We run Cartesian gantry robots in our own packing halls, and our own fitters keep them going. For these robots we need a belt-driven linear axis module: a carriage that carries a load plate along a straight guide, pulled by a toothed belt. We supply the geared servo, limit switches, cables and guard.

The halls are dry, at 5 to 40 °C, with card dust in the air. Gantries differ, so the gearbox must fit at either end and on either side. Belt, guides and pulley bearings must be catalogue parts that a fitter can change with the module's main member still bolted to the gantry. Greasing must be possible with the load plate in place. The limit switches protect the axis at full speed. Its own end stops need only catch a carriage that overruns while homing at 0.2 m/s.

| Target or limit | Value |
|---|---|
| Quantity | 300 a year |
| Travel | 600 mm |
| Payload, axis level | 50 kg, centre up to 100 mm above the load face and 100 mm to one side |
| Thrust at the carriage | 1,100 N |
| Speed | 3 m/s, reached within 250 mm |
| Input torque | 45 N m at most |
| Overall size | 1,200 long, 135 wide, 135 high (mm) at most |
| Mass without gearbox | 20 kg at most |
| Pulley bearing life | 10,000 h at full thrust and speed |
| Gearbox | 80 mm spigot up to 5.5 long; four M8 on a 110 mm circle; 22 mm shaft in a keyless locking set, 40 mm outside, pressing with up to 120 MPa, needing 30 mm of H7 bore |
| Load plate | M8 screws in rows 45 mm apart; two 6 mm dowels 100 mm apart across the axis |
| Gantry frame | slot 8 nuts on a 40 mm grid |

**Design reasoning**

**Pull, speed and tipping**

I start with the moving mass. The payload is 50 kg and I allow 4 kg for carriage, belt and pulleys, so 1,100 N gives 20.4 m/s². Reaching 3 m/s then takes 3²/(2 × 20.4) = 0.22 m, inside the 250 mm asked.

The load's centre may stand 100 above the load face and 100 to one side. That offset, more than the weight, decides the guides. A single size 15 rail in the middle would take 500 N × 100 mm = 50 N m across its 15 mm width, which is 3.3 kN on its ball rows. It would also stand where I want the belt. Two rails 80 apart turn the same moment into 625 N per rail.

I put two blocks on each rail, 164 apart. The thrust acts on the load's centre 122 mm above the belt, which adds 1,100 × 122/164/2 = 409 N to a block. Side offset adds 312 N and weight 125 N. Yaw adds 335 N sideways. The worst block carries about 1.2 kN, against a catalogue rating a little over 8 kN.

**Where the belt returns**

The beam can lie flat, 120 wide and 80 high, or stand upright. Upright, the stack is 120 + 28 of guide + 14 of carriage = 162 high, over the limit of 135. Flat, it is 122.

The upper run lies between the rails at about z = 100, measured from the beam's underside. If the lower run passed under the beam, the pulley would need a pitch diameter of about 105. Then 1,100 N would ask 58 N m, and I have 45. So the belt returns inside the beam. A pulley of 22 teeth at 10 mm pitch has a pitch diameter of 70 and needs 1,100 × 0.035 = 38.5 N m. The rest covers friction.

The beam is an extrusion in 6063-T6, because one section can hold the slots on the 40 grid, the bores for the end joints and a trough for the belt. The trough is 36 wide for a 32 belt. It guides a new belt's end from window to window.

**Belt width**

45 N m on a 35 mm radius is 1,285 N. I pretension to 1,300 N so that the slack run stays tight, and the tight run then stays within 2,585 N at the temperature at which the belt was tensioned. At 40 °C, a belt tensioned at 20 °C is stretched 2 × 1,090 × 11·10⁻⁶ × 20 = 0.48 mm more. On 2.4 mm of stretch for 1,300 N, that adds about 260 N, so a clamp must hold 2,845 N. At 5 °C the same belt drops by 260 × 15/20 = 195 N to 1,105 N, which still keeps the slack run tight at 1,100 N of thrust. An AT10 belt bears about 52 N per tooth and centimetre of width at 820 rpm, and about 73.5 at standstill. With eleven teeth in mesh, a 32 belt carries 11 × 52 × 3.2 = 1,830 N on the pulley. Eleven teeth in a clamp would hold 11 × 73.5 × 3.2 = 2,590 N, too little in a hot hall. So each clamp has 13, which hold 13 × 73.5 × 3.2 = 3,058 N and make the carriage 270 long. A 25 belt would hold only 2,390 N there, so 32 it is.

**A 40 mm bore inside a 70 mm pulley**

The locking set presses outward with up to 120 MPa. In a one-piece aluminium pulley, 63.5 at the tooth roots, the hoop stress would be 120 × (63.5² + 40²)/(63.5² − 40²) = 278 MPa, which is the yield of 6061-T6. So a hollow shaft of quenched and tempered 42CrMo4, 55 outside, takes the pressure at 390 MPa of hoop stress. With the radial pressure that is an equivalent stress of about 462 MPa, against a yield of about 650 MPa. An aluminium toothed ring is shrunk onto it. I estimate that the ring holds 90 N m at its loosest and at 60 °C, twice what is asked. That is still to be tested.

The tooth count is boxed in. With 20 teeth the ring would be about 1 mm thick under the roots. With 24 its flanges would grow to 82 and no longer pass the 80 bore.

Two 16010 bearings, 50 × 80 × 10, carry each shaft. Their 80 seat is also the gearbox's pilot, so one through bore does both jobs and lines up the gearbox with the shaft. Retaining rings hold the bearings. Beyond each ring 5.85 mm of bore is left for the 5.5 spigot. That makes the head 80 wide. Both heads are alike and have the gearbox pattern on both sides.

At 300 modules a year I mill heads, end plates and carriage from 6061-T6 block. The heads' bores and faces would need machining on a casting too.

**Holding the heads on**

The simplest joint would be four M8 cap screws through the end plate into the beam's bores, at 40 each side of the middle. Their heads would sit half under the 80 wide head. I use cone connectors instead. A stud in the end plate enters the beam's bore, and a cone-point screw in a cross barrel, reached from the beam's side, draws it in with about 2.3 kN.

The upper run pulls 20 mm above the beam's top and tries to tip the head inward, at 40 °C with 2,845 × 0.020 = 57 N m. About the top edge, the two lower studs alone resist with 2 × 2,300 × 0.060 = 276 N m. Dowels locate the plate on the beam and the head on the plate.

**Gripping and tightening the belt**

Each belt end lies in a toothed clamp under the carriage, shut by a plate and six M4 screws, so it stays gripped when the carriage is lifted off. One plate hooks into the carriage with a tenon. Two M5 screws in the carriage's end pull the other. Each takes at most (2,585 + 260)/2 = 1,423 N, in a hall at 40 °C, or 100 MPa on its 14.2 mm². In a hall below 20 °C the fitter sets the belt 260/20 = 13 N lower per degree, since 1,300 N set at 5 °C would become 2,585 + 35 × 13 = 3,040 N in the tight run at 40 °C and leave the clamps almost no reserve. The tensioned clamp can shift 10 mm, one belt pitch, so a belt that falls outside the range is moved by a tooth. Four M5 screws per clamp then lock it to the carriage.

**Bought parts, assembly and repair**

Rails with blocks, bearings, retaining rings, belt, buffers, screws and dowels are catalogue parts. The module has no cables or hoses. The carriage's sides have M5 threads for a switch flag.

Threaded bars slide into the beam's upper slots, and the rails are screwed down to them, the second set parallel with a gauge plate. Each head is built on the bench with pulley, end plate, studs and buffers, then pushed on, its studs passing through the barrels already in the beam, and drawn up by its cone screws. The toothed clamps are laid on the beam between the blocks. The belt is fed in at one upper window while the shaft is turned, and comes out at the other. The clamps' cover plates, the carriage and the tension screws follow.

To change a belt, the fitter takes off the load plate, two tension screws, eight clamp screws and sixteen block screws, and lifts the carriage. Twelve M4 screws then open the clamps. With the belt out and the gearbox off, one retaining ring frees the pulley with its bearings, since the 76 flanges pass the 80 bore. The rails unscrew from above, and lift out once the buffers that overhang their ends are unscrewed. Grease goes in through side ports at the outer end of each block; the carriage's lips are cut back there to clear them.

**Against the brief**

- Travel: met on one condition. From buffer to buffer there are 960 − 270 − 2 × 15 = 660, which is 600 of travel and 30 of overrun at each end, about what the 1,200 limit allows. Without the overrun, the limit switches would have to sit within the 600. A stop from 3 m/s takes 0.22 m, so switches that act at full speed must still stand 0.19 m inside the travel. I ask the buyer whether a carriage that is already braking may pass them. If it may not, only 660 − 2 × 220 = 220 is left, and the travel is missed.
- Payload and offset: met by calculation, 1.2 kN on the worst block.
- Thrust and torque: to be tested. The torque suffices, with 38.5 N m before friction, but the shrunk ring and the clamps are unproven. By calculation the clamps' teeth hold 3,058 N against 2,845 N at 40 °C, a reserve of only 7%. A pull test must show whether they hold.
- Speed: met by calculation, 3 m/s at 818 rpm and within 0.22 m.
- Size: met, 1,190 × 120 × 122.
- Mass: estimated at 19.6 kg from volumes and catalogue weights; to be weighed. The beam is 7.4 kg of it, and walls 5% too thick would use up the 0.4 kg that is left.
- Bearing life: at the temperature of tensioning, at most (2,585 + 1,300)/2 = 1,940 N each. With a 16.8 kN rating that is 650 million turns, about 13,000 h. At 40 °C and 1,100 N of thrust it is 2,110 N and about 10,300 h. Not shown yet: 10,000 h allow 2,130 N, so a belt set 20 N too tight uses up the reserve. How closely a fitter can set the tension has to be worked into the sum before release.
- Gearbox: its flange pattern, spigot and locking set fit. Its shaft must reach 55 mm past the flange face, and its body may stand at most 50 mm from the axis toward the end plate. The brief gives neither size, so both are to be checked.
- Load plate and frame: the patterns are met, with M8 rows 45 apart, two 6 mm dowel holes 100 apart across the axis, and slots 8 on the 40 grid. The dowel holes have no fit or position tolerance in the model yet, and need both. The end plates close the slots, so a 30 × 18 window in each lower side slot lets nuts in. The other slots need swivel-in nuts.
- End stops: 54 kg at 0.2 m/s is 1.1 J on two rubber buffers; to be tested. At 3 m/s it is 243 J, which they cannot take.
- Greasing with the load plate on: met with a nozzle up to 4 mm across, since the lip lies just above the port.
- Repairs: met with the beam in place. Tightening the belt does need the load plate off, because it covers the clamp screws.
- Card dust: to be tested. The blocks have wipers and the bearings seals, but belt and rails lie open for access. I ask the buyer whether the host's guard keeps the dust off them. If it doesn't, they need a cover, which isn't in the model.

I hold back the release until the shrunk ring and the clamps have passed their tests, the bearing life is settled, the load plate's dowel holes have their tolerances and the buyer has answered on the switches and the guard.

design.py (build123d, millimetres) builds the pieces and their assembly, and ends with product, the parts list, where each made piece names the folder of its shop programs. Its other words: bodies: what moves as one, the first standing still; joins: how the copies of a body hold; joints: a tree, each at 0 in the pose drawn; flexible: thin and springy; stops: copies that meet at the end of a range; couples: gears, screws, belts and cables; order: each copy with the way it comes from, and how far; show: about six seconds of the product at work; stands: false if it is held, hung or bolted down; mounted: what a wall, door or bench holds; part_of: the larger machine; in_place: wound, tied or threaded where it sits; carries: the load of its use; yearly: how many are made in a year; spec: the ratings, loads, sizes and flows of such a product; tools: tool points with their payload; tolerances: datums, sizes and fits that matter, by piece. Part 1 of 2:

FILE: design.py
"""Belt-driven linear axis: 600 travel, twin size 15 rails on a 120 x 80 beam, AT10 belt, hollow-shaft heads."""

from math import cos, radians, sin, tan

from build123d import *


FOOT = (Align.CENTER, Align.CENTER, Align.MIN)
HANG = (Align.CENTER, Align.CENTER, Align.MAX)
SIDES = (-1, 1)
LEAD_IN = 0.5

# ISO metric coarse threads and ISO 4762 heads
PITCH = {4: 0.7, 5: 0.8, 6: 1, 8: 1.25, 10: 1.5}
TAP_DRILL = {4: 3.3, 5: 4.2, 6: 5, 8: 6.8, 10: 8.5}
CLEARANCE = {4: 4.5, 5: 5.5, 6: 6.6}
SCREW_HEAD = {4: 7, 5: 8.5, 6: 10}
COUNTERBORE = {4: 8, 5: 9, 6: 11}
HEX_KEY = {4: 3, 5: 4, 6: 5, 10: 5}
DRILL_POINT = 140

# Travel
TRAVEL, OVERRUN = 600, 30  # the overrun at each end is for the limit switches
STROKE = TRAVEL + 2 * OVERRUN  # from buffer to buffer
CARRIAGE_L = 270
CARRIAGE_X = -STROKE / 2
BUFFER_D, BUFFER_L = 20, 15
BUFFER_Y, BUFFER_Z = 30, 105
BUFFER_THREAD, BUFFER_STUD = 6, 12

# Beam: 40 series profile with slot 8
BEAM_L = STROKE + CARRIAGE_L + 2 * BUFFER_L
BEAM_W, BEAM_H, BEAM_R = 120, 80, 2
GRID = 40
SLOT_MOUTH, SLOT_LIP, SLOT_W, SLOT_DEPTH = 8.2, 4.5, 20, 11.5
SLOT_SHOULDER, SLOT_FLOOR = 7, 11
BEAM_WALL, BEAM_WEB, DIE_R = 3, 2.5, 0.8
CORE_D, CORE_BOSS = 10.2, 17  # as extruded, the pilot of the stud holes
CORES = [(side * GRID, BEAM_H / 2 + level * GRID / 2) for side in SIDES for level in SIDES]
TANG_GROOVE_W, TANG_GROOVE_REACH = 4.2, 11  # from the middle of each core toward the chamber
PIN_INSET, PIN_PILOT_D = 5, 4
PIN_PILOTS = [(side * (BEAM_W / 2 - PIN_INSET), z) for z in (BEAM_H - PIN_INSET, PIN_INSET) for side in SIDES]
BEAM_DOWELS = PIN_PILOTS[:2]
TROUGH_Z, TROUGH_W, TROUGH_H = 26.5, 36, 6  # leads the belt's end from window to window
NUT_WINDOW_L, NUT_WINDOW_H, NUT_WINDOW_R = 30, 18, 3.5
NUT_WINDOW_Z = GRID / 2

# Rails and blocks: ISO 12090-1 size 15 (HSR15R)
RAIL_Y = GRID
RAIL_L, RAIL_W, RAIL_H = BEAM_L - 2, 15, 15
RAIL_WAIST, RAIL_FOOT, RAIL_RIB_Z, RAIL_GROOVE = 11, 4, 11, 2
RAIL_PITCH, RAIL_HOLES = 60, 16
RAIL_SCREW, RAIL_SCREW_L = 4, 20
RAIL_CBORE_D, RAIL_CBORE_DEPTH = 7.5, 5.3
RAIL_HOLE_X = [(k - (RAIL_HOLES - 1) / 2) * RAIL_PITCH for k in range(RAIL_HOLES)]
NUT_BAR_L, NUT_BAR_W, NUT_BAR_T = BEAM_L - 4, 14, 5
BLOCK_W, BLOCK_H, BLOCK_LIFT = 34, 28, 4.7
BLOCK_L, BLOCK_CAP_STEP = 38.8, 0.4
BLOCK_CAP_L = 8.9  # a short block, whose caps leave room for the stop lugs
BLOCK_PLAY, WIPER_PLAY = 0.03, 0.15
BLOCK_GRID, BLOCK_THREAD_L = 26, 5
BLOCK_SCREW, BLOCK_SCREW_L = 4, 12
PORT_D, PORT_DEPTH, PORT_Z, PLUG_D, PLUG_SINK = 3, 2, 22.5, 5, 0.5
BLOCK_X = 82
BLOCK_HOLES = [(a * BLOCK_GRID / 2, b * BLOCK_GRID / 2) for a in SIDES for b in SIDES]

# Belt and pulleys: ISO 17396 profile AT10
BELT_PITCH, BELT_W, BELT_BACK = 10, 32, 2
TOOTH_H, TOOTH_TIP, TOOTH_FLANK = 2.5, 5, 25
GAP_DEPTH, GAP_FLOOR = 2.6, 5.3  # in the clamps, which squeeze the belt on their crests
GAP_R, CREST_R = 0.5, 1.2
PULLEY_TEETH, PULLEY_D, PULLEY_FACE = 22, 68.2, 33.8
PULLEY_GAP_DEPTH, PULLEY_GAP_FLOOR = 2.35, 5.4  # the belt runs on the tips of its teeth, clear of the crests
BELT_WRAP_D = PULLEY_D + 2 * (TOOTH_H - PULLEY_GAP_DEPTH)  # at the roots of the belt's teeth
FEED_PER_TURN = PULLEY_TEETH * BELT_PITCH
SHRINK_GRIP = 0.09  # the toothed ring goes on at 160 C, and at its loosest holds 90 N m at 60 C
FLANGE_D, FLANGE_T, FLANGE_FLARE = 76, 4, 0.5
FLANGE_BORE, FLANGE_HUB_D, FLANGE_HUB_L = 50.1, 58, 4.5

# Steel hollow shaft. The gearbox's locking set (22 x 40, 120 MPa at most) grips the H7 land under the teeth.
SHAFT_BORE, SHAFT_LAND_L = 40, 30
SHAFT_LAND_D = SHAFT_BORE + 0.02  # as ground; the shrunk-on pulley closes it to H7
SHAFT_MOUTH_D = 40.5  # relieved under both bearings, so that nothing is clamped there
SHAFT_SEAT_D, SHAFT_SEAT_L = 55, 34

# Bearing 16010-2RS C3 and retaining ring DIN 472 80 x 2.5
BEARING_BORE, BEARING_D, BEARING_W = 50, 80, 10
BEARING_SPAN = SHAFT_SEAT_L + 2 * FLANGE_HUB_L
INNER_RING_D, OUTER_RING_BORE, SEAL_RECESS, SEAL_GAP = 60, 72, 0.5, 0.05
JOURNAL_D = BEARING_BORE + 0.012  # within k6
RING_T, RING_WIDE, RING_NARROW = 2.5, 7, 4
RING_LUG, RING_GAP, RING_EYE, RING_CLOCK = 8.5, 14, 3, 45
GROOVE_D, GROOVE_W = 83.5, 2.65
# Shaft and bearings lie deep enough to leave the 80 H7 pilot free for a spigot 5.5 long
SHAFT_L = BEARING_SPAN + 2 * BEARING_W

# Heads and end plates
PLATE_T = 15
HEAD_SIZE, HEAD_W, HEAD_R = 100, 80, 10
AXLE_X, AXLE_Z = BEAM_L / 2 + PLATE_T + HEAD_SIZE / 2, 65
GEARBOX_PCD, GEARBOX_THREAD = 110, 8
GEARBOX_THREAD_L, GEARBOX_DRILL_L = 16, 20
GEARBOX_HOLES = [(GEARBOX_PCD / 2 * cos(radians(a)), GEARBOX_PCD / 2 * sin(radians(a))) for a in range(45, 360, 90)]
THROAT_H, THROAT_W, THROAT_R, THROAT_DEPTH = 78, 38, 6.5, 42
HEAD_SCREW, HEAD_SCREW_L, HEAD_SCREW_SINK = 6, 16, 8
HEAD_THREAD_L, HEAD_DRILL_L = 11, 13
HEAD_SCREW_Y, HEAD_SCREW_RISE = 25, 22
HEAD_SCREWS = [(a * HEAD_SCREW_Y, b * HEAD_SCREW_RISE) for a in SIDES for b in SIDES]
DOWEL_D, DOWEL_L, DOWEL_REAM_L, DOWEL_DRILL_L = 5, 12, 6.5, 7.5
DOWELS = [(-27, -31), (27, 31)]
DOWEL_PRESS_D, DOWEL_SLIP_D = DOWEL_D - 0.02, DOWEL_D + 0.05  # tight in the outer piece, a slip fit in the inner
BEAM_DOWEL_HOLE, BEAM_DOWEL_POSITION = 5.2, 0.15  # the play takes up what a drill jig scatters
REAM_STOCK = 0.2
PLATE_H = AXLE_Z + HEAD_SIZE / 2
PLATE_NECK_W, PLATE_TOP_W, PLATE_R = 110, 90, 5
PLATE_CORNERS = [(BEAM_W / 2, 0), (BEAM_W / 2, BEAM_H), (PLATE_NECK_W / 2, BEAM_H), (PLATE_TOP_W / 2, PLATE_H)]
BELT_WINDOW_W, BELT_WINDOW_H, BELT_WINDOW_R, BELT_WINDOW_RISE = 38, 10, 3.5, 33
BELT_LEAD_IN = 1.5  # on each edge that the belt's end passes

# Cone connectors between beam and end plates
BARREL_HOLE, BARREL_INSET = 15, 27.5
BARREL_D, BARREL_L = BARREL_HOLE - 0.1, 28  # it stands on the floor of its hole
BARREL_EYE, BARREL_EYE_DEPTH = 10.5, BEAM_W / 2 - GRID
BARREL_THREAD_L = 19  # it runs out in the eye
TANG_W, TANG_L = TANG_GROOVE_W - 1.2, 2.5  # loose in the groove, which stays as extruded
DRIVER_SLOT_W, DRIVER_SLOT_DEPTH = 1.6, 1.5
CONE_SCREW, CONE_SCREW_L, CONE_TIP_D = 10, 16, 2  # ISO 4027
STUD_D, STUD_L = 10, 38
STUD_HOLE, STUD_HOLE_L, STUD_HOLE_POSITION = 11, 42, 0.3  # ISO 273 medium clearance, in each end of a core
STUD_THREAD, STUD_THREAD_L = 8, 14
STUD_RELIEF_D, STUD_RELIEF_L, STUD_CHAMFER = 6.2, 2.5, 1
STUD_BACK_OFF = 0.6  # screwed home, then back by under a turn until its seat faces out
STUD_DRAW = 1  # the seat lies this much short of the cone, which wedges it in
STUD_SEAT, STUD_SEAT_DEPTH = BARREL_INSET - STUD_DRAW - STUD_BACK_OFF, 5.5  # 90 degrees like the cone
STUD_PILOT_D = 4
CONE_SINK = BARREL_EYE_DEPTH - STUD_D / 2 + STUD_SEAT_DEPTH - STUD_DRAW - CONE_TIP_D / 2 - CONE_SCREW_L

# Carriage, from the middle of the face that lies on the blocks
CARRIAGE_W, CARRIAGE_T, CARRIAGE_EDGE = 120, 14, 0.7
CARRIAGE_Z = BEAM_H + BLOCK_H
LIP_H, LIP_END_H, LIP_L = 5, 3.5, 204
LIP_Y = RAIL_Y + BLOCK_W / 2
LIP_RELIEF = 0.5  # only the near lip is a reference edge
STOP_T, STOP_W, STOP_H, STOP_R = 4, BUFFER_D + 1, 12, 1  # lugs that meet the buffers and shield the caps
RECESS_IN, RECESS_OUT, RECESS_DEPTH = 15, 34, 1
LOAD_THREAD, LOAD_ROW = 8, 45
LOAD_X_MIDDLE, LOAD_X_OUTER = (65, 90, 105), (25, 65, 90, 105)
LOAD_HOLES = [(end * x, y) for y, row in ((-LOAD_ROW, LOAD_X_OUTER), (0, LOAD_X_MIDDLE), (LOAD_ROW, LOAD_X_OUTER))
              for end in SIDES for x in row[::end]]
LOAD_DOWEL_D, LOAD_DOWELS = 6, [(0, -50), (0, 50)]
KEY_SLOT_L, KEY_SLOT_W = 50, 10
FLAG_THREAD, FLAG_X, FLAG_Z = 5, 10, 7
FLAG_THREAD_L, FLAG_DRILL_L = 10, 13
BLOCK_SEAT = 7.8
BLOCK_SCREWS = [(end * BLOCK_X + x, side * RAIL_Y + y) for end in SIDES for side in SIDES for x, y in BLOCK_HOLES]

# Belt clamps, each from its own middle with +x outward: the one at -x is anchored, the one at +x tensions the belt
CLAMP_TEETH = 13  # they bear 3058 N, and the tight run pulls up to 2845 in a hall at 40 C
CLAMP_L, CLAMP_W, CLAMP_T = CLAMP_TEETH * BELT_PITCH, 45, 17
CLAMP_Z = AXLE_Z + BELT_WRAP_D / 2
BELT_GAP = BELT_PITCH  # between the ends of the taut belt, before its 2.4 of stretch
BELT_L = 4 * AXLE_X + FEED_PER_TURN - BELT_GAP
BELT_SLACK = 4  # the tensioner's screws stand so far from the slots' outer ends, as slack to fit the belt
CLAMP_X = (CLAMP_L + BELT_GAP + BELT_SLACK) / 2
BELT_SHIFT = -BELT_SLACK / 2
PULLEY_CLOCK = BELT_SHIFT / FEED_PER_TURN * 360
CLAMP_SCREW, CLAMP_SCREW_L, CLAMP_SEAT = 5, 30, 7.5
CLAMP_SLOT_X, CLAMP_HOLE_Y, CLAMP_TRAVEL = (55, 85), 19, 10
CLAMP_SLOTS = [(end * x, side * CLAMP_HOLE_Y) for end in SIDES for x in CLAMP_SLOT_X for side in SIDES]
CLAMP_HOLES = [(x + CLAMP_TRAVEL / 2 - CLAMP_X, side * CLAMP_HOLE_Y) for x in CLAMP_SLOT_X for side in SIDES]
GRIP_SCREW, GRIP_SCREW_L, GRIP_SINK = 4, 20, 4.5  # they shut each clamp on the belt, with or without the carriage
GRIP_HOLES = [(x, side * CLAMP_HOLE_Y) for x in (-55, 3, 49) for side in SIDES]
LEDGE_DEPTH, BELT_SQUEEZE, SCREW_NOTCH_W = 4, 0.2, 6
COVER_L, COVER_T, COVER_NOSE = CLAMP_L - 3, CARRIAGE_Z - CLAMP_Z + LEDGE_DEPTH, 7
COVER_END = COVER_L - CLAMP_L / 2
CHANNEL_W, CHANNEL_DEPTH = 2 * CLAMP_HOLE_Y, LEDGE_DEPTH + BELT_BACK - BELT_SQUEEZE
TENON_L, TENON_W, TENON_H = 16, KEY_SLOT_W - 0.3, 4
TENON_X = (KEY_SLOT_L - TENON_L) / 2 - CLAMP_X
LUG_L, LUG_W, LUG_H = 8, 9, 10
TENSION_SCREW, TENSION_SCREW_L, TENSION_Y, TENSION_Z = 5, 30, 11, 5
TENSION_THREAD_L, TENSION_DRILL_L = 21, 24
WASHER_D, WASHER_BORE, WASHER_T = 10, 5.3, 1  # ISO 7089
POCKET_L, POCKET_W, POCKET_DEPTH, POCKET_R = 20.5, 11, 10.5, 3.5


def point_length(d):
    return d / 2 / tan(radians(DRILL_POINT / 2))


def both_sides(half):
    """A symmetric outline from the corners of its right half, listed upward."""
    return [*half, *((-x, y) for x, y in reversed(half))]


def blind_hole(d, depth, drill, drill_depth):
    """A tapped or reamed hole below z = 0, with the drilled hole beyond it."""
    with BuildPart(mode=Mode.PRIVATE) as hole:
        with BuildSketch(Plane.XZ):
            Polygon((0, 0), (0, -drill_depth - point_length(drill)), (drill / 2, -drill_depth), (drill / 2, -depth),
                    (d / 2, -depth), (d / 2, 0), align=None)
        revolve(axis=Axis.Z)
    return hole.part


def tooth(tip, height, past=0.5):
    """Corners of an AT10 tooth or gap that points to -x from its root at x = 0."""
    root = tip / 2 + (height + past) * tan(radians(TOOTH_FLANK))
    return [(-height, -tip / 2), (past, -root), (past, root), (-height, tip / 2)]


def beam_section():
    """Ten slots, four grooved core bores, and the trough in which the belt returns."""
    slots = [Location((y, z), turn) for z, turn in ((0, 0), (BEAM_H, 180)) for y in (-GRID, 0, GRID)]
    slots += [Location((side * BEAM_W / 2, z), side * 90) for side in SIDES for z in (GRID / 2, BEAM_H - GRID / 2)]
    room = [(SLOT_W / 2, SLOT_SHOULDER), (SLOT_FLOOR / 2, SLOT_DEPTH)]
    cores = [Location((y, z), y / GRID * 90) for y, z in CORES]
    boss, peak = CORE_BOSS / 2, TANG_GROOVE_REACH + BEAM_WEB
    with BuildSketch() as slot_wall:
        Polygon(*both_sides([(SLOT_W / 2, 0), *room]), align=None)
        offset(amount=BEAM_WEB, kind=Kind.INTERSECTION)
    with BuildSketch() as chambers:
        with Locations((0, BEAM_H / 2)):
            Rectangle(BEAM_W - 2 * BEAM_WALL, BEAM_H - 2 * BEAM_WALL)
        with Locations(*slots):
            add(slot_wall.sketch, mode=Mode.SUBTRACT)
        with Locations(*cores):
            Polygon(*both_sides([(boss, -boss), (boss, boss), (CORE_BOSS - peak, peak)]), align=None, mode=Mode.SUBTRACT)
        with Locations(*PIN_PILOTS):
            Circle(PIN_INSET, mode=Mode.SUBTRACT)
        with Locations((0, TROUGH_Z - BEAM_WALL / 2)):
            Rectangle(2 * GRID, BEAM_WALL, mode=Mode.SUBTRACT)
        with Locations((0, TROUGH_Z + TROUGH_H / 2)), GridLocations(TROUGH_W + BEAM_WEB, 0, 2, 1):
            Rectangle(BEAM_WEB, TROUGH_H, mode=Mode.SUBTRACT)
        fillet(chambers.vertices(), DIE_R)
    with BuildSketch() as section:
        with Locations((0, BEAM_H / 2)):
            RectangleRounded(BEAM_W, BEAM_H, BEAM_R)
        with Locations(*slots):
            Polygon(*both_sides([(SLOT_MOUTH / 2, 0), (SLOT_MOUTH / 2, SLOT_LIP), (SLOT_W / 2, SLOT_LIP), *room]),
                    align=None, mode=Mode.SUBTRACT)
        fillet([v for v in section.vertices()
                if abs(v.X) < BEAM_W / 2 - BEAM_WALL or BEAM_WALL < v.Y < BEAM_H - BEAM_WALL], DIE_R)
        add(chambers.sketch, mode=Mode.SUBTRACT)
        with Locations(*cores):
            Circle(CORE_D / 2, mode=Mode.SUBTRACT)
            RectangleRounded(TANG_GROOVE_W, TANG_GROOVE_REACH, DIE_R, align=(Align.CENTER, Align.MIN), mode=Mode.SUBTRACT)
        with Locations(*PIN_PILOTS):
            Circle(PIN_PILOT_D / 2, mode=Mode.SUBTRACT)
    return section.sketch


def rail_section(play=0):
    """The rail with its four raceways; with play, the way through a block."""
    wide, waist = RAIL_W / 2 + play, RAIL_WAIST / 2 + play
    with BuildSketch() as section:
        Polygon(*both_sides([(wide, 0), (wide, RAIL_FOOT), (waist, RAIL_FOOT + RAIL_GROOVE),
                             (waist, RAIL_RIB_Z - RAIL_GROOVE), (wide, RAIL_RIB_Z - RAIL_GROOVE), (wide, RAIL_H + play)]),
                align=None)
        with Locations(*[(side * RAIL_W / 2, z) for side in SIDES for z in (RAIL_RIB_Z - RAIL_GROOVE, RAIL_H)]):
            Circle(RAIL_GROOVE - play, mode=Mode.SUBTRACT)
    return section.sketch


def pulley_section():
    with BuildSketch() as section:
        Circle(PULLEY_D / 2)
        with PolarLocations(PULLEY_D / 2, PULLEY_TEETH):
            Polygon(*tooth(PULLEY_GAP_FLOOR, PULLEY_GAP_DEPTH), align=None, mode=Mode.SUBTRACT)
        fillet(section.vertices().sort_by_distance((0, 0, 0))[:2 * PULLEY_TEETH], GAP_R)
        fillet(section.vertices().sort_by_distance((0, 0, 0))[-2 * PULLEY_TEETH:], CREST_R)
    return section.sketch


def make_beam():
    section = Plane.YZ * beam_section()
    dowel_hole = blind_hole(BEAM_DOWEL_HOLE, DOWEL_REAM_L, BEAM_DOWEL_HOLE - REAM_STOCK, DOWEL_DRILL_L)
    r = STUD_HOLE / 2
    with BuildPart() as stud_hole:
        with BuildSketch(Plane.XZ):
            Polygon((0, 0), (0, -STUD_HOLE_L - point_length(STUD_HOLE)), (r, -STUD_HOLE_L), (r, -LEAD_IN), (r + LEAD_IN, 0),
                    align=None)
        revolve(axis=Axis.Z)
    with BuildPart() as beam:
        extrude(section, amount=BEAM_L / 2, both=True)
        for side in SIDES:
            wall = Plane.XZ.offset(side * BEAM_W / 2)
            with BuildSketch(wall):
                with Locations((0, BEAM_H / 2)), GridLocations(BEAM_L - 2 * BARREL_INSET, GRID, 2, 2):
                    Circle(BARREL_HOLE / 2)
            extrude(amount=-side * BARREL_L, mode=Mode.SUBTRACT)
            # Window for slot nuts
            with BuildSketch(wall):
                with Locations((0, NUT_WINDOW_Z)):
                    RectangleRounded(NUT_WINDOW_L, NUT_WINDOW_H, NUT_WINDOW_R)
            extrude(amount=-side * SLOT_SHOULDER, mode=Mode.SUBTRACT)
        for hole, places in ((stud_hole.part, CORES), (dowel_hole, BEAM_DOWELS)):
            with Locations(*[Pos(end * BEAM_L / 2, y, z) * Rot(0, end * 90, 0) for end in SIDES for y, z in places]):
                add(hole, mode=Mode.SUBTRACT)
    return beam.part


def make_end_plate():
    """z = 0 lies on the beam's end, and y is up."""
    slip_hole = blind_hole(DOWEL_SLIP_D, DOWEL_REAM_L, DOWEL_D - REAM_STOCK, DOWEL_DRILL_L)
    press_hole = blind_hole(DOWEL_PRESS_D, DOWEL_REAM_L, DOWEL_D - REAM_STOCK, DOWEL_DRILL_L)
    with BuildPart() as plate:
        with BuildSketch() as outline:
            Polygon(*both_sides(PLATE_CORNERS), align=None)
            fillet([v for v in outline.vertices() if abs(v.X) <= PLATE_NECK_W / 2], PLATE_R)
            with Locations((0, AXLE_Z - BELT_WINDOW_RISE), (0, AXLE_Z + BELT_WINDOW_RISE)):
                RectangleRounded(BELT_WINDOW_W, BELT_WINDOW_H, BELT_WINDOW_R, mode=Mode.SUBTRACT)
        extrude(amount=PLATE_T)
        chamfer([e for face in plate.faces().filter_by(Axis.Z) for window in face.inner_wires() for e in window.edges()],
                BELT_LEAD_IN)
        with Locations(*CORES):
            Hole(STUD_THREAD / 2)
        with Locations((-BUFFER_Y, BUFFER_Z), (BUFFER_Y, BUFFER_Z)):
            Hole(BUFFER_THREAD / 2)
        with Locations(*[Pos(x, AXLE_Z + rise) * Rot(180, 0, 0) for x, rise in HEAD_SCREWS]):
            CounterBoreHole(CLEARANCE[HEAD_SCREW] / 2, COUNTERBORE[HEAD_SCREW] / 2, HEAD_SCREW_SINK)
        with Locations(*[(x, AXLE_Z + rise, PLATE_T) for x, rise in DOWELS]):
            add(slip_hole, mode=Mode.SUBTRACT)
        with Locations(*[Pos(x, y) * Rot(180, 0, 0) for x, y in BEAM_DOWELS]):
            add(press_hole, mode=Mode.SUBTRACT)
    return plate.part


def make_head():
    """The bore lies along y, and the -x face on the end plate."""
    gearbox_hole = blind_hole(GEARBOX_THREAD, GEARBOX_THREAD_L, TAP_DRILL[GEARBOX_THREAD], GEARBOX_DRILL_L)
    screw_hole = blind_hole(HEAD_SCREW, HEAD_THREAD_L, TAP_DRILL[HEAD_SCREW], HEAD_DRILL_L)
    dowel_hole = blind_hole(DOWEL_PRESS_D, DOWEL_REAM_L, DOWEL_D - REAM_STOCK, DOWEL_DRILL_L)
    seat = Plane((-HEAD_SIZE / 2, 0, 0), x_dir=(0, -1, 0), z_dir=(-1, 0, 0))
    with BuildPart() as head:
        Box(HEAD_SIZE, HEAD_W, HEAD_SIZE)
        fillet(head.edges().filter_by(Axis.Y).group_by(Axis.X)[-1], HEAD_R)
        with Locations(Plane.XZ):
            Hole(BEARING_D / 2)
        chamfer([e for e in head.edges().filter_by(GeomType.CIRCLE) if e.radius > 2 * HEAD_R], LEAD_IN)
        for side in SIDES:
            flange = Plane((0, side * HEAD_W / 2, 0), x_dir=(1, 0, 0), z_dir=(0, side, 0))
            with Locations(flange.offset((SHAFT_L - HEAD_W) / 2)):
                Cylinder(GROOVE_D / 2, GROOVE_W, align=FOOT, mode=Mode.SUBTRACT)
            with Locations(flange), Locations(*GEARBOX_HOLES):
                add(gearbox_hole, mode=Mode.SUBTRACT)
        with BuildSketch(seat):
            RectangleRounded(THROAT_W, THROAT_H, THROAT_R)
        extrude(amount=-THROAT_DEPTH, mode=Mode.SUBTRACT)
        chamfer(head.faces().sort_by(Axis.X)[0].inner_wires()[0].edges(), BELT_LEAD_IN)
        with Locations(seat):
            with Locations(*HEAD_SCREWS):
                add(screw_hole, mode=Mode.SUBTRACT)
            with Locations(*[(-y, rise) for y, rise in DOWELS]):
                add(dowel_hole, mode=Mode.SUBTRACT)
    return head.part


def make_hollow_shaft():
    with BuildPart() as shaft:
        Cylinder(SHAFT_SEAT_D / 2, SHAFT_SEAT_L)
        chamfer(shaft.edges().filter_by(GeomType.CIRCLE), LEAD_IN)
        Cylinder(JOURNAL_D / 2, SHAFT_L)
        with BuildSketch(Plane.XZ):
            Polygon(*both_sides([(SHAFT_L / 2, 0), (SHAFT_L / 2, SHAFT_MOUTH_D / 2), (SHAFT_SEAT_L / 2, SHAFT_MOUTH_D / 2),
                                 (SHAFT_LAND_L / 2, SHAFT_LAND_D / 2)]), align=None, rotation=-90)
        revolve(axis=Axis.Z, mode=Mode.SUBTRACT)
        ends = shaft.edges().group_by(Axis.Z)
        chamfer(ends[0] + ends[-1], LEAD_IN)
    return shaft.part


def make_pulley():
    """The toothed ring that is shrunk on the hollow shaft."""
    section = pulley_section()
    with BuildPart() as pulley:
        extrude(section, amount=PULLEY_FACE / 2, both=True)
        Hole((SHAFT_SEAT_D - SHRINK_GRIP) / 2)
        chamfer([face.inner_wires()[0].edge() for face in pulley.faces().filter_by(Axis.Z)], LEAD_IN)
    return pulley.part


def make_pulley_flange():
    """Its hub is shut in between the shaft's shoulder, at z = 0, and the bearing's inner ring; the rim flares away from the belt."""
    with BuildPart() as flange:
        with BuildSketch(Plane.XZ):
            Polygon((FLANGE_BORE / 2, 0), (PULLEY_D / 2, 0), (FLANGE_D / 2, FLANGE_FLARE), (FLANGE_D / 2, FLANGE_T),
                    (FLANGE_HUB_D / 2, FLANGE_T), (FLANGE_HUB_D / 2, FLANGE_HUB_L), (FLANGE_BORE / 2, FLANGE_HUB_L), align=None)
        revolve(axis=Axis.Z)
        chamfer(flange.edges().filter_by(GeomType.CIRCLE).group_by(SortBy.RADIUS)[0], LEAD_IN)
    return flange.part


def make_connector_stud():
    """The thread points to +z from the shoulder at z = 0, and the hardened seat for the cone faces +y."""
    pilot, deep = STUD_PILOT_D / 2, STUD_SEAT_DEPTH
    with BuildPart() as stud:
        Cylinder(STUD_D / 2, STUD_L, align=HANG)
        Cylinder(STUD_RELIEF_D / 2, STUD_RELIEF_L, align=FOOT)
        with Locations((0, 0, STUD_RELIEF_L)):
            Cylinder(STUD_THREAD / 2, STUD_THREAD_L - STUD_RELIEF_L, align=FOOT)
        ends = stud.edges().group_by(Axis.Z)
        chamfer(ends[0] + ends[-1], STUD_CHAMFER)
        with BuildSketch(Plane((0, STUD_D / 2, -STUD_SEAT))):
            Polygon((0, 0), (0, -deep - point_length(STUD_PILOT_D)), (pilot, -deep), (pilot, pilot - deep), (deep, 0), align=None)
        revolve(axis=Axis((0, 0, -STUD_SEAT), (0, 1, 0)), mode=Mode.SUBTRACT)
        with Locations((0, 0, -STUD_L)):
            Box(STUD_D, DRIVER_SLOT_W, DRIVER_SLOT_DEPTH, align=FOOT, mode=Mode.SUBTRACT)
    return stud.part


def make_connector_barrel():
    """The stud passes along x. Turned by its slot, the barrel drops flush at z = 0 once its tang finds the beam's groove."""
    screw_hole = blind_hole(CONE_SCREW, BARREL_THREAD_L, TAP_DRILL[CONE_SCREW], BARREL_EYE_DEPTH)
    with BuildPart() as barrel:
        Cylinder(BARREL_D / 2, BARREL_L + TANG_L, align=HANG)
        chamfer(barrel.edges().filter_by(GeomType.CIRCLE), LEAD_IN)
        with Locations((0, 0, -BARREL_L)), GridLocations(0, BARREL_D + TANG_W, 1, 2):
            Box(2 * BARREL_D, BARREL_D, TANG_L, align=HANG, mode=Mode.SUBTRACT)
        add(screw_hole, mode=Mode.SUBTRACT)
        with Locations(Pos(0, 0, -BARREL_EYE_DEPTH) * Rot(0, 90, 0)):
            Hole(BARREL_EYE / 2)
        Box(DRIVER_SLOT_W, 2 * BARREL_D, DRIVER_SLOT_DEPTH, align=HANG, mode=Mode.SUBTRACT)
    return barrel.part


def make_nut_bar():
    with BuildPart() as bar:
        Box(NUT_BAR_L, NUT_BAR_W, NUT_BAR_T, align=HANG)
        with GridLocations(RAIL_PITCH, 0, RAIL_HOLES, 1):
            Hole(RAIL_SCREW / 2)
    return bar.part


def make_carriage():
    flag_hole = blind_hole(FLAG_THREAD, FLAG_THREAD_L, TAP_DRILL[FLAG_THREAD], FLAG_DRILL_L)
    tension_hole = blind_hole(TENSION_SCREW, TENSION_THREAD_L, TAP_DRILL[TENSION_SCREW], TENSION_DRILL_L)
    floor = CARRIAGE_T - RECESS_DEPTH
    with BuildPart() as carriage:
        with Locations((0, 0, -LIP_H)):
            Box(CARRIAGE_L, CARRIAGE_W, CARRIAGE_T + LIP_H, align=FOOT)
        chamfer(carriage.edges().filter_by(Axis.X).group_by(Axis.Z)[-1], CARRIAGE_EDGE)
        # Seat of the blocks between two lips
        with Locations((0, LIP_RELIEF / 2, 0)):
            Box(CARRIAGE_L, 2 * LIP_Y + LIP_RELIEF, LIP_H, align=HANG, mode=Mode.SUBTRACT)
        with Locations(*[(end * CARRIAGE_L / 2, 0, -LIP_END_H) for end in SIDES]):
            Box(CARRIAGE_L - LIP_L, CARRIAGE_W, LIP_H, align=HANG, mode=Mode.SUBTRACT)
        # Stop lugs
        with GridLocations(CARRIAGE_L - STOP_T, 2 * BUFFER_Y, 2, 2):
            Box(STOP_T, STOP_W, STOP_H, align=HANG)
        roots = carriage.edges().filter_by(Axis.Y).filter_by_position(Axis.Z, -STOP_R, STOP_R)
        fillet([e for e in roots if abs(e.center().X) < (CARRIAGE_L - STOP_T) / 2], STOP_R)
        # Two recesses leave three pads for the load
        with BuildSketch(Plane.YZ):
            Polygon((RECESS_IN, floor), (RECESS_OUT, floor), (RECESS_OUT + RECESS_DEPTH, CARRIAGE_T),
                    (RECESS_IN - RECESS_DEPTH, CARRIAGE_T), align=None)
            mirror(about=Plane.YZ)
        extrude(amount=CARRIAGE_L / 2, both=True, mode=Mode.SUBTRACT)
        with Locations(*LOAD_HOLES):
            Hole(LOAD_THREAD / 2)
        with Locations(*LOAD_DOWELS):
            Hole(LOAD_DOWEL_D / 2)
        with Locations((0, 0, CARRIAGE_T)), Locations(*BLOCK_SCREWS):
            CounterBoreHole(CLEARANCE[BLOCK_SCREW] / 2, COUNTERBORE[BLOCK_SCREW] / 2, CARRIAGE_T - BLOCK_SEAT)
        # Slots for the clamp screws, and for the anchor plate's tenon
        with BuildSketch():
            SlotOverall(KEY_SLOT_L, KEY_SLOT_W)
            with Locations(*CLAMP_SLOTS):
                SlotCenterToCenter(CLAMP_TRAVEL, CLEARANCE[CLAMP_SCREW])
        extrude(amount=CARRIAGE_T, mode=Mode.SUBTRACT)
        with BuildSketch(Plane.XY.offset(CLAMP_SEAT)):
            with Locations(*CLAMP_SLOTS):
                SlotCenterToCenter(CLAMP_TRAVEL, COUNTERBORE[CLAMP_SCREW])
        extrude(amount=CARRIAGE_T, mode=Mode.SUBTRACT)
        # Two pockets in the +x end take the tension plate's lugs and their screws
        with BuildSketch():
            with Locations((CARRIAGE_L / 2, -TENSION_Y), (CARRIAGE_L / 2, TENSION_Y)):
                RectangleRounded(2 * POCKET_L, POCKET_W, POCKET_R)
        extrude(amount=POCKET_DEPTH, mode=Mode.SUBTRACT)
        with Locations(*[Pos(CARRIAGE_L / 2 - POCKET_L, side * TENSION_Y, TENSION_Z) * Rot(0, 90, 0) for side in SIDES]):
            add(tension_hole, mode=Mode.SUBTRACT)
        with Locations(*[Pos(end * FLAG_X, side * CARRIAGE_W / 2, FLAG_Z) * Rot(-side * 90, 0, 0)
                         for end in SIDES for side in SIDES]):
            add(flag_hole, mode=Mode.SUBTRACT)
    return carriage.part


def make_belt_clamp():
    """The belt lies on z = 0 with its teeth in the gaps; the anchor or tension plate stands on the ledge at each side."""
    with BuildPart() as clamp:
        with BuildSketch(Plane.XZ) as rack:
            Rectangle(CLAMP_L, CLAMP_T, align=(Align.CENTER, Align.MAX))
            with GridLocations(BELT_PITCH, 0, CLAMP_TEETH, 1):
                Polygon(*tooth(GAP_FLOOR, GAP_DEPTH), align=None, rotation=90, mode=Mode.SUBTRACT)
            fillet(rack.vertices().group_by(Axis.Y)[1], GAP_R)
            fillet(rack.vertices().group_by(Axis.Y)[-1].sort_by(Axis.X)[1:-1], CREST_R)
        extrude(amount=CLAMP_W / 2, both=True)
        with Locations(*[(0, side * CLAMP_W / 2) for side in SIDES]):
            Box(CLAMP_L, CLAMP_W - BELT_W, LEDGE_DEPTH, align=HANG, mode=Mode.SUBTRACT)
        with Locations(*CLAMP_HOLES):
            Hole(CLAMP_SCREW / 2)
        with Locations(*GRIP_HOLES):
            Hole(GRIP_SCREW / 2)
    return clamp.part


def clamp_cover():
    """z = 0 lies under the carriage; the channel takes the belt's back, and the nose passes between the stop lugs."""
    with BuildPart(mode=Mode.PRIVATE) as cover:
        with Locations((COVER_END - COVER_L / 2, 0, 0)):
            Box(COVER_L, CLAMP_W, COVER_T, align=HANG)
        chamfer(cover.edges().filter_by(Axis.Z).group_by(Axis.X)[-1], COVER_NOSE)
        with Locations((0, 0, -COVER_T)):
            Box(CLAMP_L, CHANNEL_W, CHANNEL_DEPTH, align=FOOT, mode=Mode.SUBTRACT)
        for holes, width, depth in ((CLAMP_HOLES, SCREW_NOTCH_W, COVER_T), (GRIP_HOLES, COUNTERBORE[GRIP_SCREW], GRIP_SINK)):
            with BuildSketch():
                with Locations(*[(x, y / CLAMP_HOLE_Y * CLAMP_W / 2) for x, y in holes]):
                    SlotCenterToCenter(CLAMP_W - 2 * CLAMP_HOLE_Y, width, rotation=90)
            extrude(amount=-depth, mode=Mode.SUBTRACT)
        with Locations(*GRIP_HOLES):
            Hole(CLEARANCE[GRIP_SCREW] / 2)
    return cover.part


def make_anchor_plate():
    """Its tenon hooks into the end of the carriage's middle slot."""
    cover = clamp_cover()
    with BuildPart() as plate:
        add(cover)
        with BuildSketch():
            with Locations((TENON_X, 0)):
                SlotOverall(TENON_L, TENON_W)
        extrude(amount=TENON_H)
        chamfer(plate.edges().group_by(Axis.Z)[-1], LEAD_IN)
    return plate.part


def make_tension_plate():
    """Two screws through its lugs draw it toward the carriage's middle."""
    cover = clamp_cover()
    with BuildPart() as plate:
        add(cover)
        with Locations(*[(COVER_END - LUG_L / 2, side * TENSION_Y) for side in SIDES]):
            Box(LUG_L, LUG_W, LUG_H, align=FOOT)
            with Locations(Pos(0, 0, TENSION_Z) * Rot(0, 90, 0)):
                Hole(CLEARANCE[TENSION_SCREW] / 2)
    return plate.part


def make_belt():
    corners = tooth(TOOTH_TIP, TOOTH_H)
    run_teeth, first = round(2 * AXLE_X / BELT_PITCH), 180 / PULLEY_TEETH - PULLEY_CLOCK
    with BuildPart() as belt:
        with BuildSketch(Plane.XZ):
            SlotCenterToCenter(2 * AXLE_X, BELT_WRAP_D + 2 * BELT_BACK)
            SlotCenterToCenter(2 * AXLE_X, BELT_WRAP_D, mode=Mode.SUBTRACT)
            for side in SIDES:
                with Locations((side * BELT_SHIFT, side * BELT_WRAP_D / 2)), GridLocations(BELT_PITCH, 0, run_teeth, 1):
                    Polygon(*corners, align=None, rotation=side * 90)
                with Locations((side * AXLE_X, 0)), PolarLocations(BELT_WRAP_D / 2, PULLEY_TEETH // 2, first - side * 90, 180):
                    Polygon(*corners, align=None)
        extrude(amount=BELT_W / 2, both=True)
    return belt.part


def make_rail():
    section = Plane.YZ * rail_section()
    with BuildPart() as rail:
        extrude(section, amount=RAIL_L / 2, both=True)
        with Locations((0, 0, RAIL_H)), GridLocations(RAIL_PITCH, 0, RAIL_HOLES, 1):
            CounterBoreHole(CLEARANCE[RAIL_SCREW] / 2, RAIL_CBORE_D / 2, RAIL_CBORE_DEPTH)
    return rail.part


def make_guide_block():
    """z = 0 is the rail's foot."""
    way = Plane.YZ * rail_section(BLOCK_PLAY)
    with BuildPart() as block:
        with Locations((0, 0, BLOCK_H)):
            Box(BLOCK_L, BLOCK_W, BLOCK_H - BLOCK_LIFT, align=HANG)
            with Locations(*BLOCK_HOLES):
                Hole(BLOCK_SCREW / 2, BLOCK_THREAD_L)
        chamfer(block.edges().filter_by(Axis.X), LEAD_IN)
        extrude(way, amount=BLOCK_L, both=True, mode=Mode.SUBTRACT)
    return block.part


def make_block_cap():
    """Ball return and wiper; x = 0 lies on the block's end."""
    way = Plane.YZ * rail_section(WIPER_PLAY)
    with BuildPart() as cap:
        with Locations((BLOCK_CAP_L / 2, 0, BLOCK_LIFT)):
            Box(BLOCK_CAP_L, BLOCK_W - 2 * BLOCK_CAP_STEP, BLOCK_H - BLOCK_LIFT - BLOCK_CAP_STEP, align=FOOT)
        chamfer(cap.edges().filter_by(Axis.X), LEAD_IN)
        extrude(way, amount=BLOCK_CAP_L, both=True, mode=Mode.SUBTRACT)
    return cap.part


def make_grease_cap():
    """The outer cap of a block, with a port in each side and a sunk plug in front."""
    plain = make_block_cap()
    with BuildPart() as cap:
        add(plain)
        with Locations(*[Pos(BLOCK_CAP_L / 2, side * (BLOCK_W / 2 - BLOCK_CAP_STEP), PORT_Z) * Rot(-side * 90, 0, 0)
                         for side in SIDES]):
            Hole(PORT_D / 2, PORT_DEPTH)
        front = Plane((BLOCK_CAP_L, 0, PORT_Z), z_dir=(1, 0, 0))
        with Locations(front):
            Hole(PLUG_D / 2, PLUG_SINK)
        with BuildSketch(front):
            RegularPolygon(PORT_D / 2, 6)
        extrude(amount=-PORT_DEPTH, mode=Mode.SUBTRACT)
    return cap.part


def make_bearing_inner_ring():
    with BuildPart() as ring:
        Cylinder(INNER_RING_D / 2, BEARING_W, align=FOOT)
        Hole(BEARING_BORE / 2)
        chamfer(ring.edges().filter_by(GeomType.CIRCLE).group_by(SortBy.RADIUS)[0], LEAD_IN)
    return ring.part


def make_bearing_outer_ring():
    # Ring, balls, cage and both seals in one solid
    with BuildPart() as ring:
        Cylinder(BEARING_D / 2, BEARING_W, align=FOOT)
        chamfer(ring.edges().filter_by(GeomType.CIRCLE), LEAD_IN)
        Hole(INNER_RING_D / 2 + SEAL_GAP)
        with Locations((0, 0, 0), (0, 0, BEARING_W)):
            Cylinder(OUTER_RING_BORE / 2, 2 * SEAL_RECESS, mode=Mode.SUBTRACT)
    return ring.part


def make_retaining_ring():
    """As it sits in its groove, with the gap toward +x."""
    r, lug_y = GROOVE_D / 2, (RING_GAP + RING_LUG) / 2
    lug_x = ((r - RING_LUG / 2) ** 2 - lug_y ** 2) ** 0.5
    with BuildPart() as ring:
        with BuildSketch():
            Circle(r)
            with Locations(((RING_WIDE - RING_NARROW) / 2, 0)):
                Circle(r - (RING_WIDE + RING_NARROW) / 2, mode=Mode.SUBTRACT)
            with Locations((lug_x - LEAD_IN, -lug_y), (lug_x - LEAD_IN, lug_y)):
                Circle(RING_LUG / 2 - LEAD_IN)
                Circle(RING_EYE / 2, mode=Mode.SUBTRACT)
            with Locations((r, 0)):
                Rectangle(r, RING_GAP, mode=Mode.SUBTRACT)
        extrude(amount=RING_T)
    return ring.part


def make_buffer():
    # Rubber and its bonded steel stud in one solid
    with BuildPart() as buffer:
        Cylinder(BUFFER_D / 2, BUFFER_L, align=FOOT)
        fillet(buffer.edges().sort_by(Axis.Z)[-1], LEAD_IN)
        Cylinder(BUFFER_THREAD / 2, BUFFER_STUD, align=HANG)
    return buffer.part


def make_cap_screw(d, length):
    with BuildPart() as screw:
        Cylinder(SCREW_HEAD[d] / 2, d, align=FOOT)
        Cylinder(d / 2, length, align=HANG)
        ends = screw.edges().group_by(Axis.Z)
        chamfer(ends[0] + ends[-1], d / 10)
        with BuildSketch(Plane.XY.offset(d)):
            RegularPolygon(HEX_KEY[d] / 2, 6, major_radius=False)
        extrude(amount=-0.55 * d, mode=Mode.SUBTRACT)
    return screw.part


def make_cone_screw():
    r, tip = CONE_SCREW / 2, CONE_TIP_D / 2
    with BuildPart() as screw:
        with BuildSketch(Plane.XZ):
            Polygon((0, 0), (0, -CONE_SCREW_L), (tip, -CONE_SCREW_L), (r, r - tip - CONE_SCREW_L), (r, -LEAD_IN),
                    (r - LEAD_IN, 0), align=None)
        revolve(axis=Axis.Z)
        with BuildSketch():
            RegularPolygon(HEX_KEY[CONE_SCREW] / 2, 6, major_radius=False)
        extrude(amount=-0.6 * CONE_SCREW, mode=Mode.SUBTRACT)
    return screw.part


def make_tension_washer():
    with BuildPart() as washer:
        Cylinder(WASHER_D / 2, WASHER_T, align=FOOT)
        Hole(WASHER_BORE / 2)
    return washer.part


def make_dowel():
    with BuildPart() as dowel:
        Cylinder(DOWEL_D / 2, DOWEL_L, align=FOOT)
        chamfer(dowel.edges().filter_by(GeomType.CIRCLE), LEAD_IN)
    return dowel.part

if __name__ == "__main__":
    # Both ends are alike: the drive end at -x is the return end turned round
    ends = [Rot(0, 0, 180), Rot(0, 0, 0)]
    outward, inward = Rot(0, 90, 0), Rot(0, -90, 0)
    beam_ends = [end * Pos(BEAM_L / 2, 0, 0) for end in ends]
    axles = [end * Pos(AXLE_X, 0, AXLE_Z) for end in ends]
    journals = [axle * Rot(side * 90, 0, 0) for axle in axles for side in SIDES]
    bearings = [journal * Pos(0, 0, BEARING_SPAN / 2) for journal in journals]
    grooves = [axle * Rot(0, -RING_CLOCK, 0) * Rot(side * 90, 0, 0) * Pos(0, 0, SHAFT_L / 2 + GROOVE_W - RING_T)
               for axle in axles for side in SIDES]
    barrels = [end * Pos(-BARREL_INSET, y / GRID * BEAM_W / 2, z) * Rot(-y / GRID * 90, 0, 0)
               for end in beam_ends for y, z in CORES]
    studs = [end * Pos(-STUD_BACK_OFF, y, z) * outward * Rot(0, 0, 0 if y > 0 else 180) for end in beam_ends for y, z in CORES]
    dowels = [end * Pos(PLATE_T - DOWEL_L / 2, y, AXLE_Z + rise) for end in beam_ends for y, rise in DOWELS]
    dowels += [end * Pos(-DOWEL_L / 2, y, z) for end in beam_ends for y, z in BEAM_DOWELS]
    carriage_at = Pos(CARRIAGE_X, 0, CARRIAGE_Z)
    blocks = [carriage_at * Pos(0, side * RAIL_Y, -BLOCK_H) * end * Pos(BLOCK_X, 0, 0) for side in SIDES for end in ends]
    clamps = [carriage_at * ends[0] * Pos(CLAMP_X, 0, 0), carriage_at * Pos(CLAMP_X - BELT_SLACK, 0, 0)]
    lugs = [clamps[1] * Pos(COVER_END, side * TENSION_Y, TENSION_Z) * outward for side in SIDES]

    end_plate, head, pulley, flange = make_end_plate(), make_head(), make_pulley(), make_pulley_flange()
    inner_ring, outer_ring, retaining_ring = make_bearing_inner_ring(), make_bearing_outer_ring(), make_retaining_ring()
    stud, barrel, cone_screw = make_connector_stud(), make_connector_barrel(), make_cone_screw()
    rail, nut_bar, buffer, dowel = make_rail(), make_nut_bar(), make_buffer(), make_dowel()
    block, block_cap, grease_cap = make_guide_block(), make_block_cap(), make_grease_cap()
    shaft, belt_clamp, grip_screw = make_hollow_shaft(), make_belt_clamp(), make_cap_screw(GRIP_SCREW, GRIP_SCREW_L)
    rail_screw, block_screw = make_cap_screw(RAIL_SCREW, RAIL_SCREW_L), make_cap_screw(BLOCK_SCREW, BLOCK_SCREW_L)
    head_screw, clamp_screw = make_cap_screw(HEAD_SCREW, HEAD_SCREW_L), make_cap_screw(CLAMP_SCREW, CLAMP_SCREW_L)
    tension_screw, tension_washer = make_cap_screw(TENSION_SCREW, TENSION_SCREW_L), make_tension_washer()

    assembly = Compound(children=[
        Location() * make_beam(),  # Beam-1
        *[Pos(0, side * RAIL_Y, BEAM_H - SLOT_LIP) * nut_bar for side in SIDES],  # Nut bar
        *[Pos(0, side * RAIL_Y, BEAM_H) * rail for side in SIDES],  # Rail
        *[Pos(x, side * RAIL_Y, BEAM_H + RAIL_H - RAIL_CBORE_DEPTH) * rail_screw for side in SIDES for x in RAIL_HOLE_X],  # Rail screw
        *[end * Plane.YZ.location * end_plate for end in beam_ends],  # End plate
        *[place * stud for place in studs],  # Connector stud
        *[place * barrel for place in barrels],  # Connector barrel
        *[place * Pos(0, 0, -CONE_SINK) * cone_screw for place in barrels],  # Cone screw
        *[end * Pos(0, side * BUFFER_Y, BUFFER_Z) * inward * buffer for end in beam_ends for side in SIDES],  # Buffer
        *[axle * head for axle in axles],  # Head
        *[place * outward * dowel for place in dowels],  # Dowel
        *[end * Pos(HEAD_SCREW_SINK, y, AXLE_Z + rise) * inward * head_screw for end in beam_ends for y, rise in HEAD_SCREWS],  # Head screw
        *[axle * Rot(90, 0, 0) * shaft for axle in axles],  # Hollow shaft
        *[Pos(end * AXLE_X, 0, AXLE_Z) * Rot(0, PULLEY_CLOCK, 0) * Rot(90, 0, 0) * pulley for end in SIDES],  # Pulley
        *[journal * Pos(0, 0, SHAFT_SEAT_L / 2) * flange for journal in journals],  # Pulley flange
        *[place * inner_ring for place in bearings],  # Bearing inner ring
        *[place * outer_ring for place in bearings],  # Bearing outer ring
        *[place * retaining_ring for place in grooves],  # Retaining ring
        Pos(0, 0, AXLE_Z) * make_belt(),  # Belt-1
        *[place * block for place in blocks],  # Guide block
        *[place * Rot(0, 0, 180) * Pos(BLOCK_L / 2, 0, 0) * block_cap for place in blocks],  # Block cap
        *[place * Pos(BLOCK_L / 2, 0, 0) * grease_cap for place in blocks],  # Grease cap
        carriage_at * make_carriage(),  # Carriage-1
        *[carriage_at * Pos(x, y, BLOCK_SEAT) * block_screw for x, y in BLOCK_SCREWS],  # Block screw
        clamps[0] * make_anchor_plate(),  # Anchor plate-1
        clamps[1] * make_tension_plate(),  # Tension plate-1
        *[place * Pos(0, 0, CLAMP_Z - CARRIAGE_Z) * belt_clamp for place in clamps],  # Belt clamp
        *[place * Pos(x, y, -GRIP_SINK) * grip_screw for place in clamps for x, y in GRIP_HOLES],  # Grip screw
        *[place * Pos(x, y, CLAMP_SEAT) * clamp_screw for place in clamps for x, y in CLAMP_HOLES],  # Clamp screw
        *[place * tension_washer for place in lugs],  # Tension washer
        *[place * Pos(0, 0, WASHER_T) * tension_screw for place in lugs],  # Tension screw
    ])


def copies(piece, count, lot=0):
    """The names of one lot of a piece's copies."""
    return [f"{piece}-{lot * count + k + 1}" for k in range(count)]


def put(names, way, travel):
    return {"put": names, "from": way, "travel": travel}


def head_steps(n, end):
    """Builds the head unit for one end of the beam on the bench, and joins it to the beam."""
    first, second, first_way, second_way = 2 * n + 1, 2 * n + 2, [0, end, 0], [0, -end, 0]
    out, back = [end, 0, 0], [-end, 0, 0]
    barrels, cones = copies("Connector barrel", 4, n), copies("Cone screw", 4, n)
    return [
        {"group": f"pulley {n + 1}", "steps": [
            {"put": [f"Hollow shaft-{n + 1}"]},
            put([f"Pulley flange-{first}"], first_way, 30),
            put([f"Pulley-{n + 1}"], second_way, 60),
            put([f"Bearing inner ring-{first}", f"Bearing outer ring-{first}"], first_way, 30),
            put([f"Pulley flange-{second}"], second_way, 30)]},
        {"group": f"head {n + 1}", "steps": [
            {"put": [f"Head-{n + 1}"]},
            put([f"Retaining ring-{first}"], first_way, 20),
            put([f"@pulley {n + 1}"], second_way, 90),
            put([f"Bearing inner ring-{second}", f"Bearing outer ring-{second}"], second_way, 35),
            put([f"Retaining ring-{second}"], second_way, 20),
            put(copies("Dowel", 2, n), back, 20),
            put([f"End plate-{n + 1}"], back, 30),
            put(copies("Head screw", 4, n), back, 30),
            put(copies("Dowel", 2, n + 2), back, 20),
            put(copies("Connector stud", 4, n), back, 25),
            put(copies("Buffer", 2, n), back, 25)]},
        put(barrels[:2], [0, -end, 0], 40),
        put(barrels[2:], [0, end, 0], 40),
        put([f"@head {n + 1}"], out, 60),
        put(cones[:2], [0, -end, 0], 25),
        put(cones[2:], [0, end, 0], 25),
    ]


def guide_steps(n):
    """A rail comes with its two blocks on it, which are rolled on by one hole for the screws that they cover."""
    riders = [*copies("Guide block", 2, n), *copies("Block cap", 2, n), *copies("Grease cap", 2, n)]
    screws = copies("Rail screw", RAIL_HOLES, n)
    covered = [name for name, x in zip(screws, RAIL_HOLE_X) if abs(abs(x - CARRIAGE_X) - BLOCK_X) < RAIL_PITCH / 2]
    return [
        put([f"Rail-{n + 1}", *riders], UP, 40),
        put([name for name in screws if name not in covered], UP, 40),
        {**put(covered, UP, 40), "aside": {name: [RAIL_PITCH, 0, 0] for name in riders}},
    ]


def tensioner_steps(n):
    """The screw takes its washer, and goes in from the carriage's open end, above the belt."""
    return [
        {"group": f"tension screw {n}", "steps": [{"put": [f"Tension screw-{n}"]}, put([f"Tension washer-{n}"], [-1, 0, 0], 30)]},
        put([f"@tension screw {n}"], [1, 0, 0], 40),
    ]


UP = [0, 0, 1]
PAYLOAD_KG, THRUST, INPUT_TORQUE, TOP_SPEED = 50, 1100, 45, 3000
STROKE_ANGLE = STROKE / FEED_PER_TURN * 360
DOWEL_FIT = {"size": "H7", "position": 0.025}
JOURNAL_BAND = [-0.01, 0.006]  # 50 k6
LAND_BAND = [-0.004, 0.01]  # 40 H7 once the pulley is on
GUIDE = f"linear guide HSR15 x {RAIL_L} with two HSR15R blocks"
BEARING = "ball bearing 16010-2RS C3 50 x 80 x 10"

# The module has no motor, brake, sensor or cable: the host machine's geared servo flanges onto a head and turns the hollow shaft.
# The host also brings the limit switches and the guard; the buffers only stop the carriage from homing speed.
# The two tension screws, greased on thread and washer, draw the belt to 1300 N with under 1 N m each; the clamp screws then lock it.
# In a hall below 20 C the belt is set 13 N lower per degree, since it tightens as the beam warms.
# Other screws and the studs go in with medium thread lock: M4 and M5 at 3 N m, M6 at 8.
# The cone screws, their points greased, take 8 N m, and each draws its stud in with 2.3 kN.
product = {
    "name": "Belt-driven linear axis module",
    "yearly": 300,
    "part_of": "Cartesian gantry robot",
    "stands": False,
    "mounted": ["Beam-1"],
    "pieces": {
        "Beam": {"folder": "beam", "material": "aluminium 6063-T6", "finish": "aluminium"},
        "End plate": {"folder": "end_plate", "material": "aluminium 6061-T6", "finish": "#6f6d80 anodised aluminium",
                      "threads": [{"male": False, "d": STUD_THREAD, "pitch": PITCH[STUD_THREAD],
                                   "from": [x, y, 0], "to": [x, y, PLATE_T]} for x, y in CORES]},
        "Head": {"folder": "head", "material": "aluminium 6061-T6", "finish": "#6f6d80 anodised aluminium"},
        "Carriage": {"folder": "carriage", "material": "aluminium 6061-T6", "finish": "#6f6d80 anodised aluminium"},
        "Hollow shaft": {"folder": "hollow_shaft", "material": "alloy steel 42CrMo4", "finish": "nickel"},
        "Pulley": {"folder": "pulley", "material": "aluminium 6061-T6", "finish": "aluminium"},
        "Pulley flange": {"folder": "pulley_flange", "material": "aluminium 6061-T6", "finish": "aluminium"},
        "Belt clamp": {"folder": "belt_clamp", "material": "aluminium 6061-T6", "finish": "aluminium"},
        "Anchor plate": {"folder": "anchor_plate", "material": "aluminium 6061-T6", "finish": "#6f6d80 anodised aluminium"},
        "Tension plate": {"folder": "tension_plate", "material": "aluminium 6061-T6", "finish": "#6f6d80 anodised aluminium"},
        "Nut bar": {"folder": "nut_bar", "material": "mild steel S235", "finish": "zinc steel"},
        "Connector barrel": {"folder": "connector_barrel", "material": "free-cutting steel 11SMnPb30", "finish": "zinc steel"},
        "Connector stud": {"folder": "connector_stud", "material": "alloy steel 42CrMo4", "finish": "zinc steel",
                           "threads": [{"male": True, "d": STUD_THREAD, "pitch": PITCH[STUD_THREAD],
                                        "from": [0, 0, STUD_RELIEF_L], "to": [0, 0, STUD_THREAD_L]}]},
        "Rail": {"bought": GUIDE, "material": "bearing steel 100Cr6", "finish": "steel", "grams": 1396},
        "Guide block": {"bought": GUIDE, "material": "bearing steel 100Cr6", "finish": "steel", "grams": 164,
                        "threads": [{"male": False, "d": BLOCK_SCREW, "pitch": PITCH[BLOCK_SCREW],
                                     "from": [x, y, BLOCK_H], "to": [x, y, BLOCK_H - BLOCK_THREAD_L]} for x, y in BLOCK_HOLES]},
        "Block cap": {"bought": GUIDE, "material": "acetal (POM)", "finish": "#9a9a98 plastic", "grams": 8},
        "Grease cap": {"bought": GUIDE, "material": "acetal (POM)", "finish": "#9a9a98 plastic", "grams": 8},
        "Bearing inner ring": {"bought": BEARING, "material": "bearing steel 100Cr6", "finish": "chrome", "grams": 62},
        "Bearing outer ring": {"bought": BEARING, "material": "bearing steel 100Cr6", "finish": "dark grey steel", "grams": 118},
        "Retaining ring": {"bought": "internal circlip DIN 472 80 x 2.5", "material": "spring steel",
                           "finish": "blackened steel", "grams": 24, "flexible": True},
        "Belt": {"bought": f"toothed belt {BELT_W} AT10, open length {BELT_L:.0f}, polyurethane with steel cords",
                 "material": "TPU", "finish": "#27416e plastic", "grams": 447},
        "Buffer": {"bought": "rubber buffer 20 x 15 with M6 x 12 stud", "material": "rubber NR", "finish": "black rubber", "grams": 12,
                   "threads": [{"male": True, "d": BUFFER_THREAD, "pitch": PITCH[BUFFER_THREAD],
                                "from": [0, 0, 0], "to": [0, 0, -BUFFER_STUD]}]},
        "Cone screw": {"bought": "cone point set screw ISO 4027 M10x16", "material": "alloy steel 42CrMo4",
                       "finish": "zinc steel", "grams": 6,
                       "threads": [{"male": True, "d": CONE_SCREW, "pitch": PITCH[CONE_SCREW],
                                    "from": [0, 0, 0], "to": [0, 0, (CONE_SCREW - CONE_TIP_D) / 2 - CONE_SCREW_L]}]},
        "Dowel": {"bought": f"ISO2338 {DOWEL_D}x{DOWEL_L}"},
        "Rail screw": {"bought": f"ISO4762 M{RAIL_SCREW}x{RAIL_SCREW_L}", "finish": "blackened steel"},
        "Block screw": {"bought": f"ISO4762 M{BLOCK_SCREW}x{BLOCK_SCREW_L}", "finish": "blackened steel"},
        "Head screw": {"bought": f"ISO4762 M{HEAD_SCREW}x{HEAD_SCREW_L}", "finish": "blackened steel"},
        "Grip screw": {"bought": f"ISO4762 M{GRIP_SCREW}x{GRIP_SCREW_L}", "finish": "blackened steel"},
        "Clamp screw": {"bought": f"ISO4762 M{CLAMP_SCREW}x{CLAMP_SCREW_L}", "finish": "zinc steel"},
        "Tension screw": {"bought": f"ISO4762 M{TENSION_SCREW}x{TENSION_SCREW_L}", "finish": "zinc steel"},
        "Tension washer": {"bought": f"ISO7089 M{TENSION_SCREW}", "finish": "zinc steel"},
    },
    "bodies": {
        "frame": ["Beam-1"],
        "carriage": ["Carriage-1", *copies("Guide block", 4), *copies("Block cap", 4), *copies("Grease cap", 4),
                     *copies("Block screw", 16), "Anchor plate-1", "Tension plate-1", *copies("Belt clamp", 2),
                     *copies("Grip screw", 12), *copies("Clamp screw", 8), *copies("Tension screw", 2),
                     *copies("Tension washer", 2)],
        "drive pulley": ["Hollow shaft-1", "Pulley-1", *copies("Pulley flange", 2), *copies("Bearing inner ring", 2)],
        "return pulley": ["Hollow shaft-2", "Pulley-2", *copies("Pulley flange", 2, 1), *copies("Bearing inner ring", 2, 1)],
    },
    "joins": [[name, f"{seat}-{n + 1}", how] for n in range(2) for names, seat, how in (
        (copies("Pulley", 1, n), "Hollow shaft", "press"), (copies("Bearing inner ring", 2, n), "Hollow shaft", "press"),
        (copies("Dowel", 2, n), "Head", "press"), (copies("Dowel", 2, n + 2), "End plate", "press"),
        (copies("Retaining ring", 2, n), "Head", "snap")) for name in names],
    "joints": [
        {"name": "travel", "type": "slide", "on": "frame", "moves": "carriage",
         "at": [CARRIAGE_X, 0, BEAM_H + RAIL_H], "axis": [1, 0, 0], "range": [0, STROKE]},
        {"name": "drive", "type": "hinge", "on": "frame", "moves": "drive pulley",
         "at": [-AXLE_X, 0, AXLE_Z], "axis": [0, 1, 0], "range": [0, STROKE_ANGLE]},
        {"name": "return", "type": "hinge", "on": "frame", "moves": "return pulley",
         "at": [AXLE_X, 0, AXLE_Z], "axis": [0, 1, 0], "range": [0, STROKE_ANGLE]},
    ],
    "couples": [
        {"follows": "travel", "drive": "drive", "ratio": FEED_PER_TURN / 360, "between": ["Belt clamp-1", "Pulley-1"], "belt": "Belt-1"},
        {"follows": "return", "drive": "travel", "ratio": 360 / FEED_PER_TURN, "between": ["Pulley-2", "Belt clamp-2"], "belt": "Belt-1"},
    ],
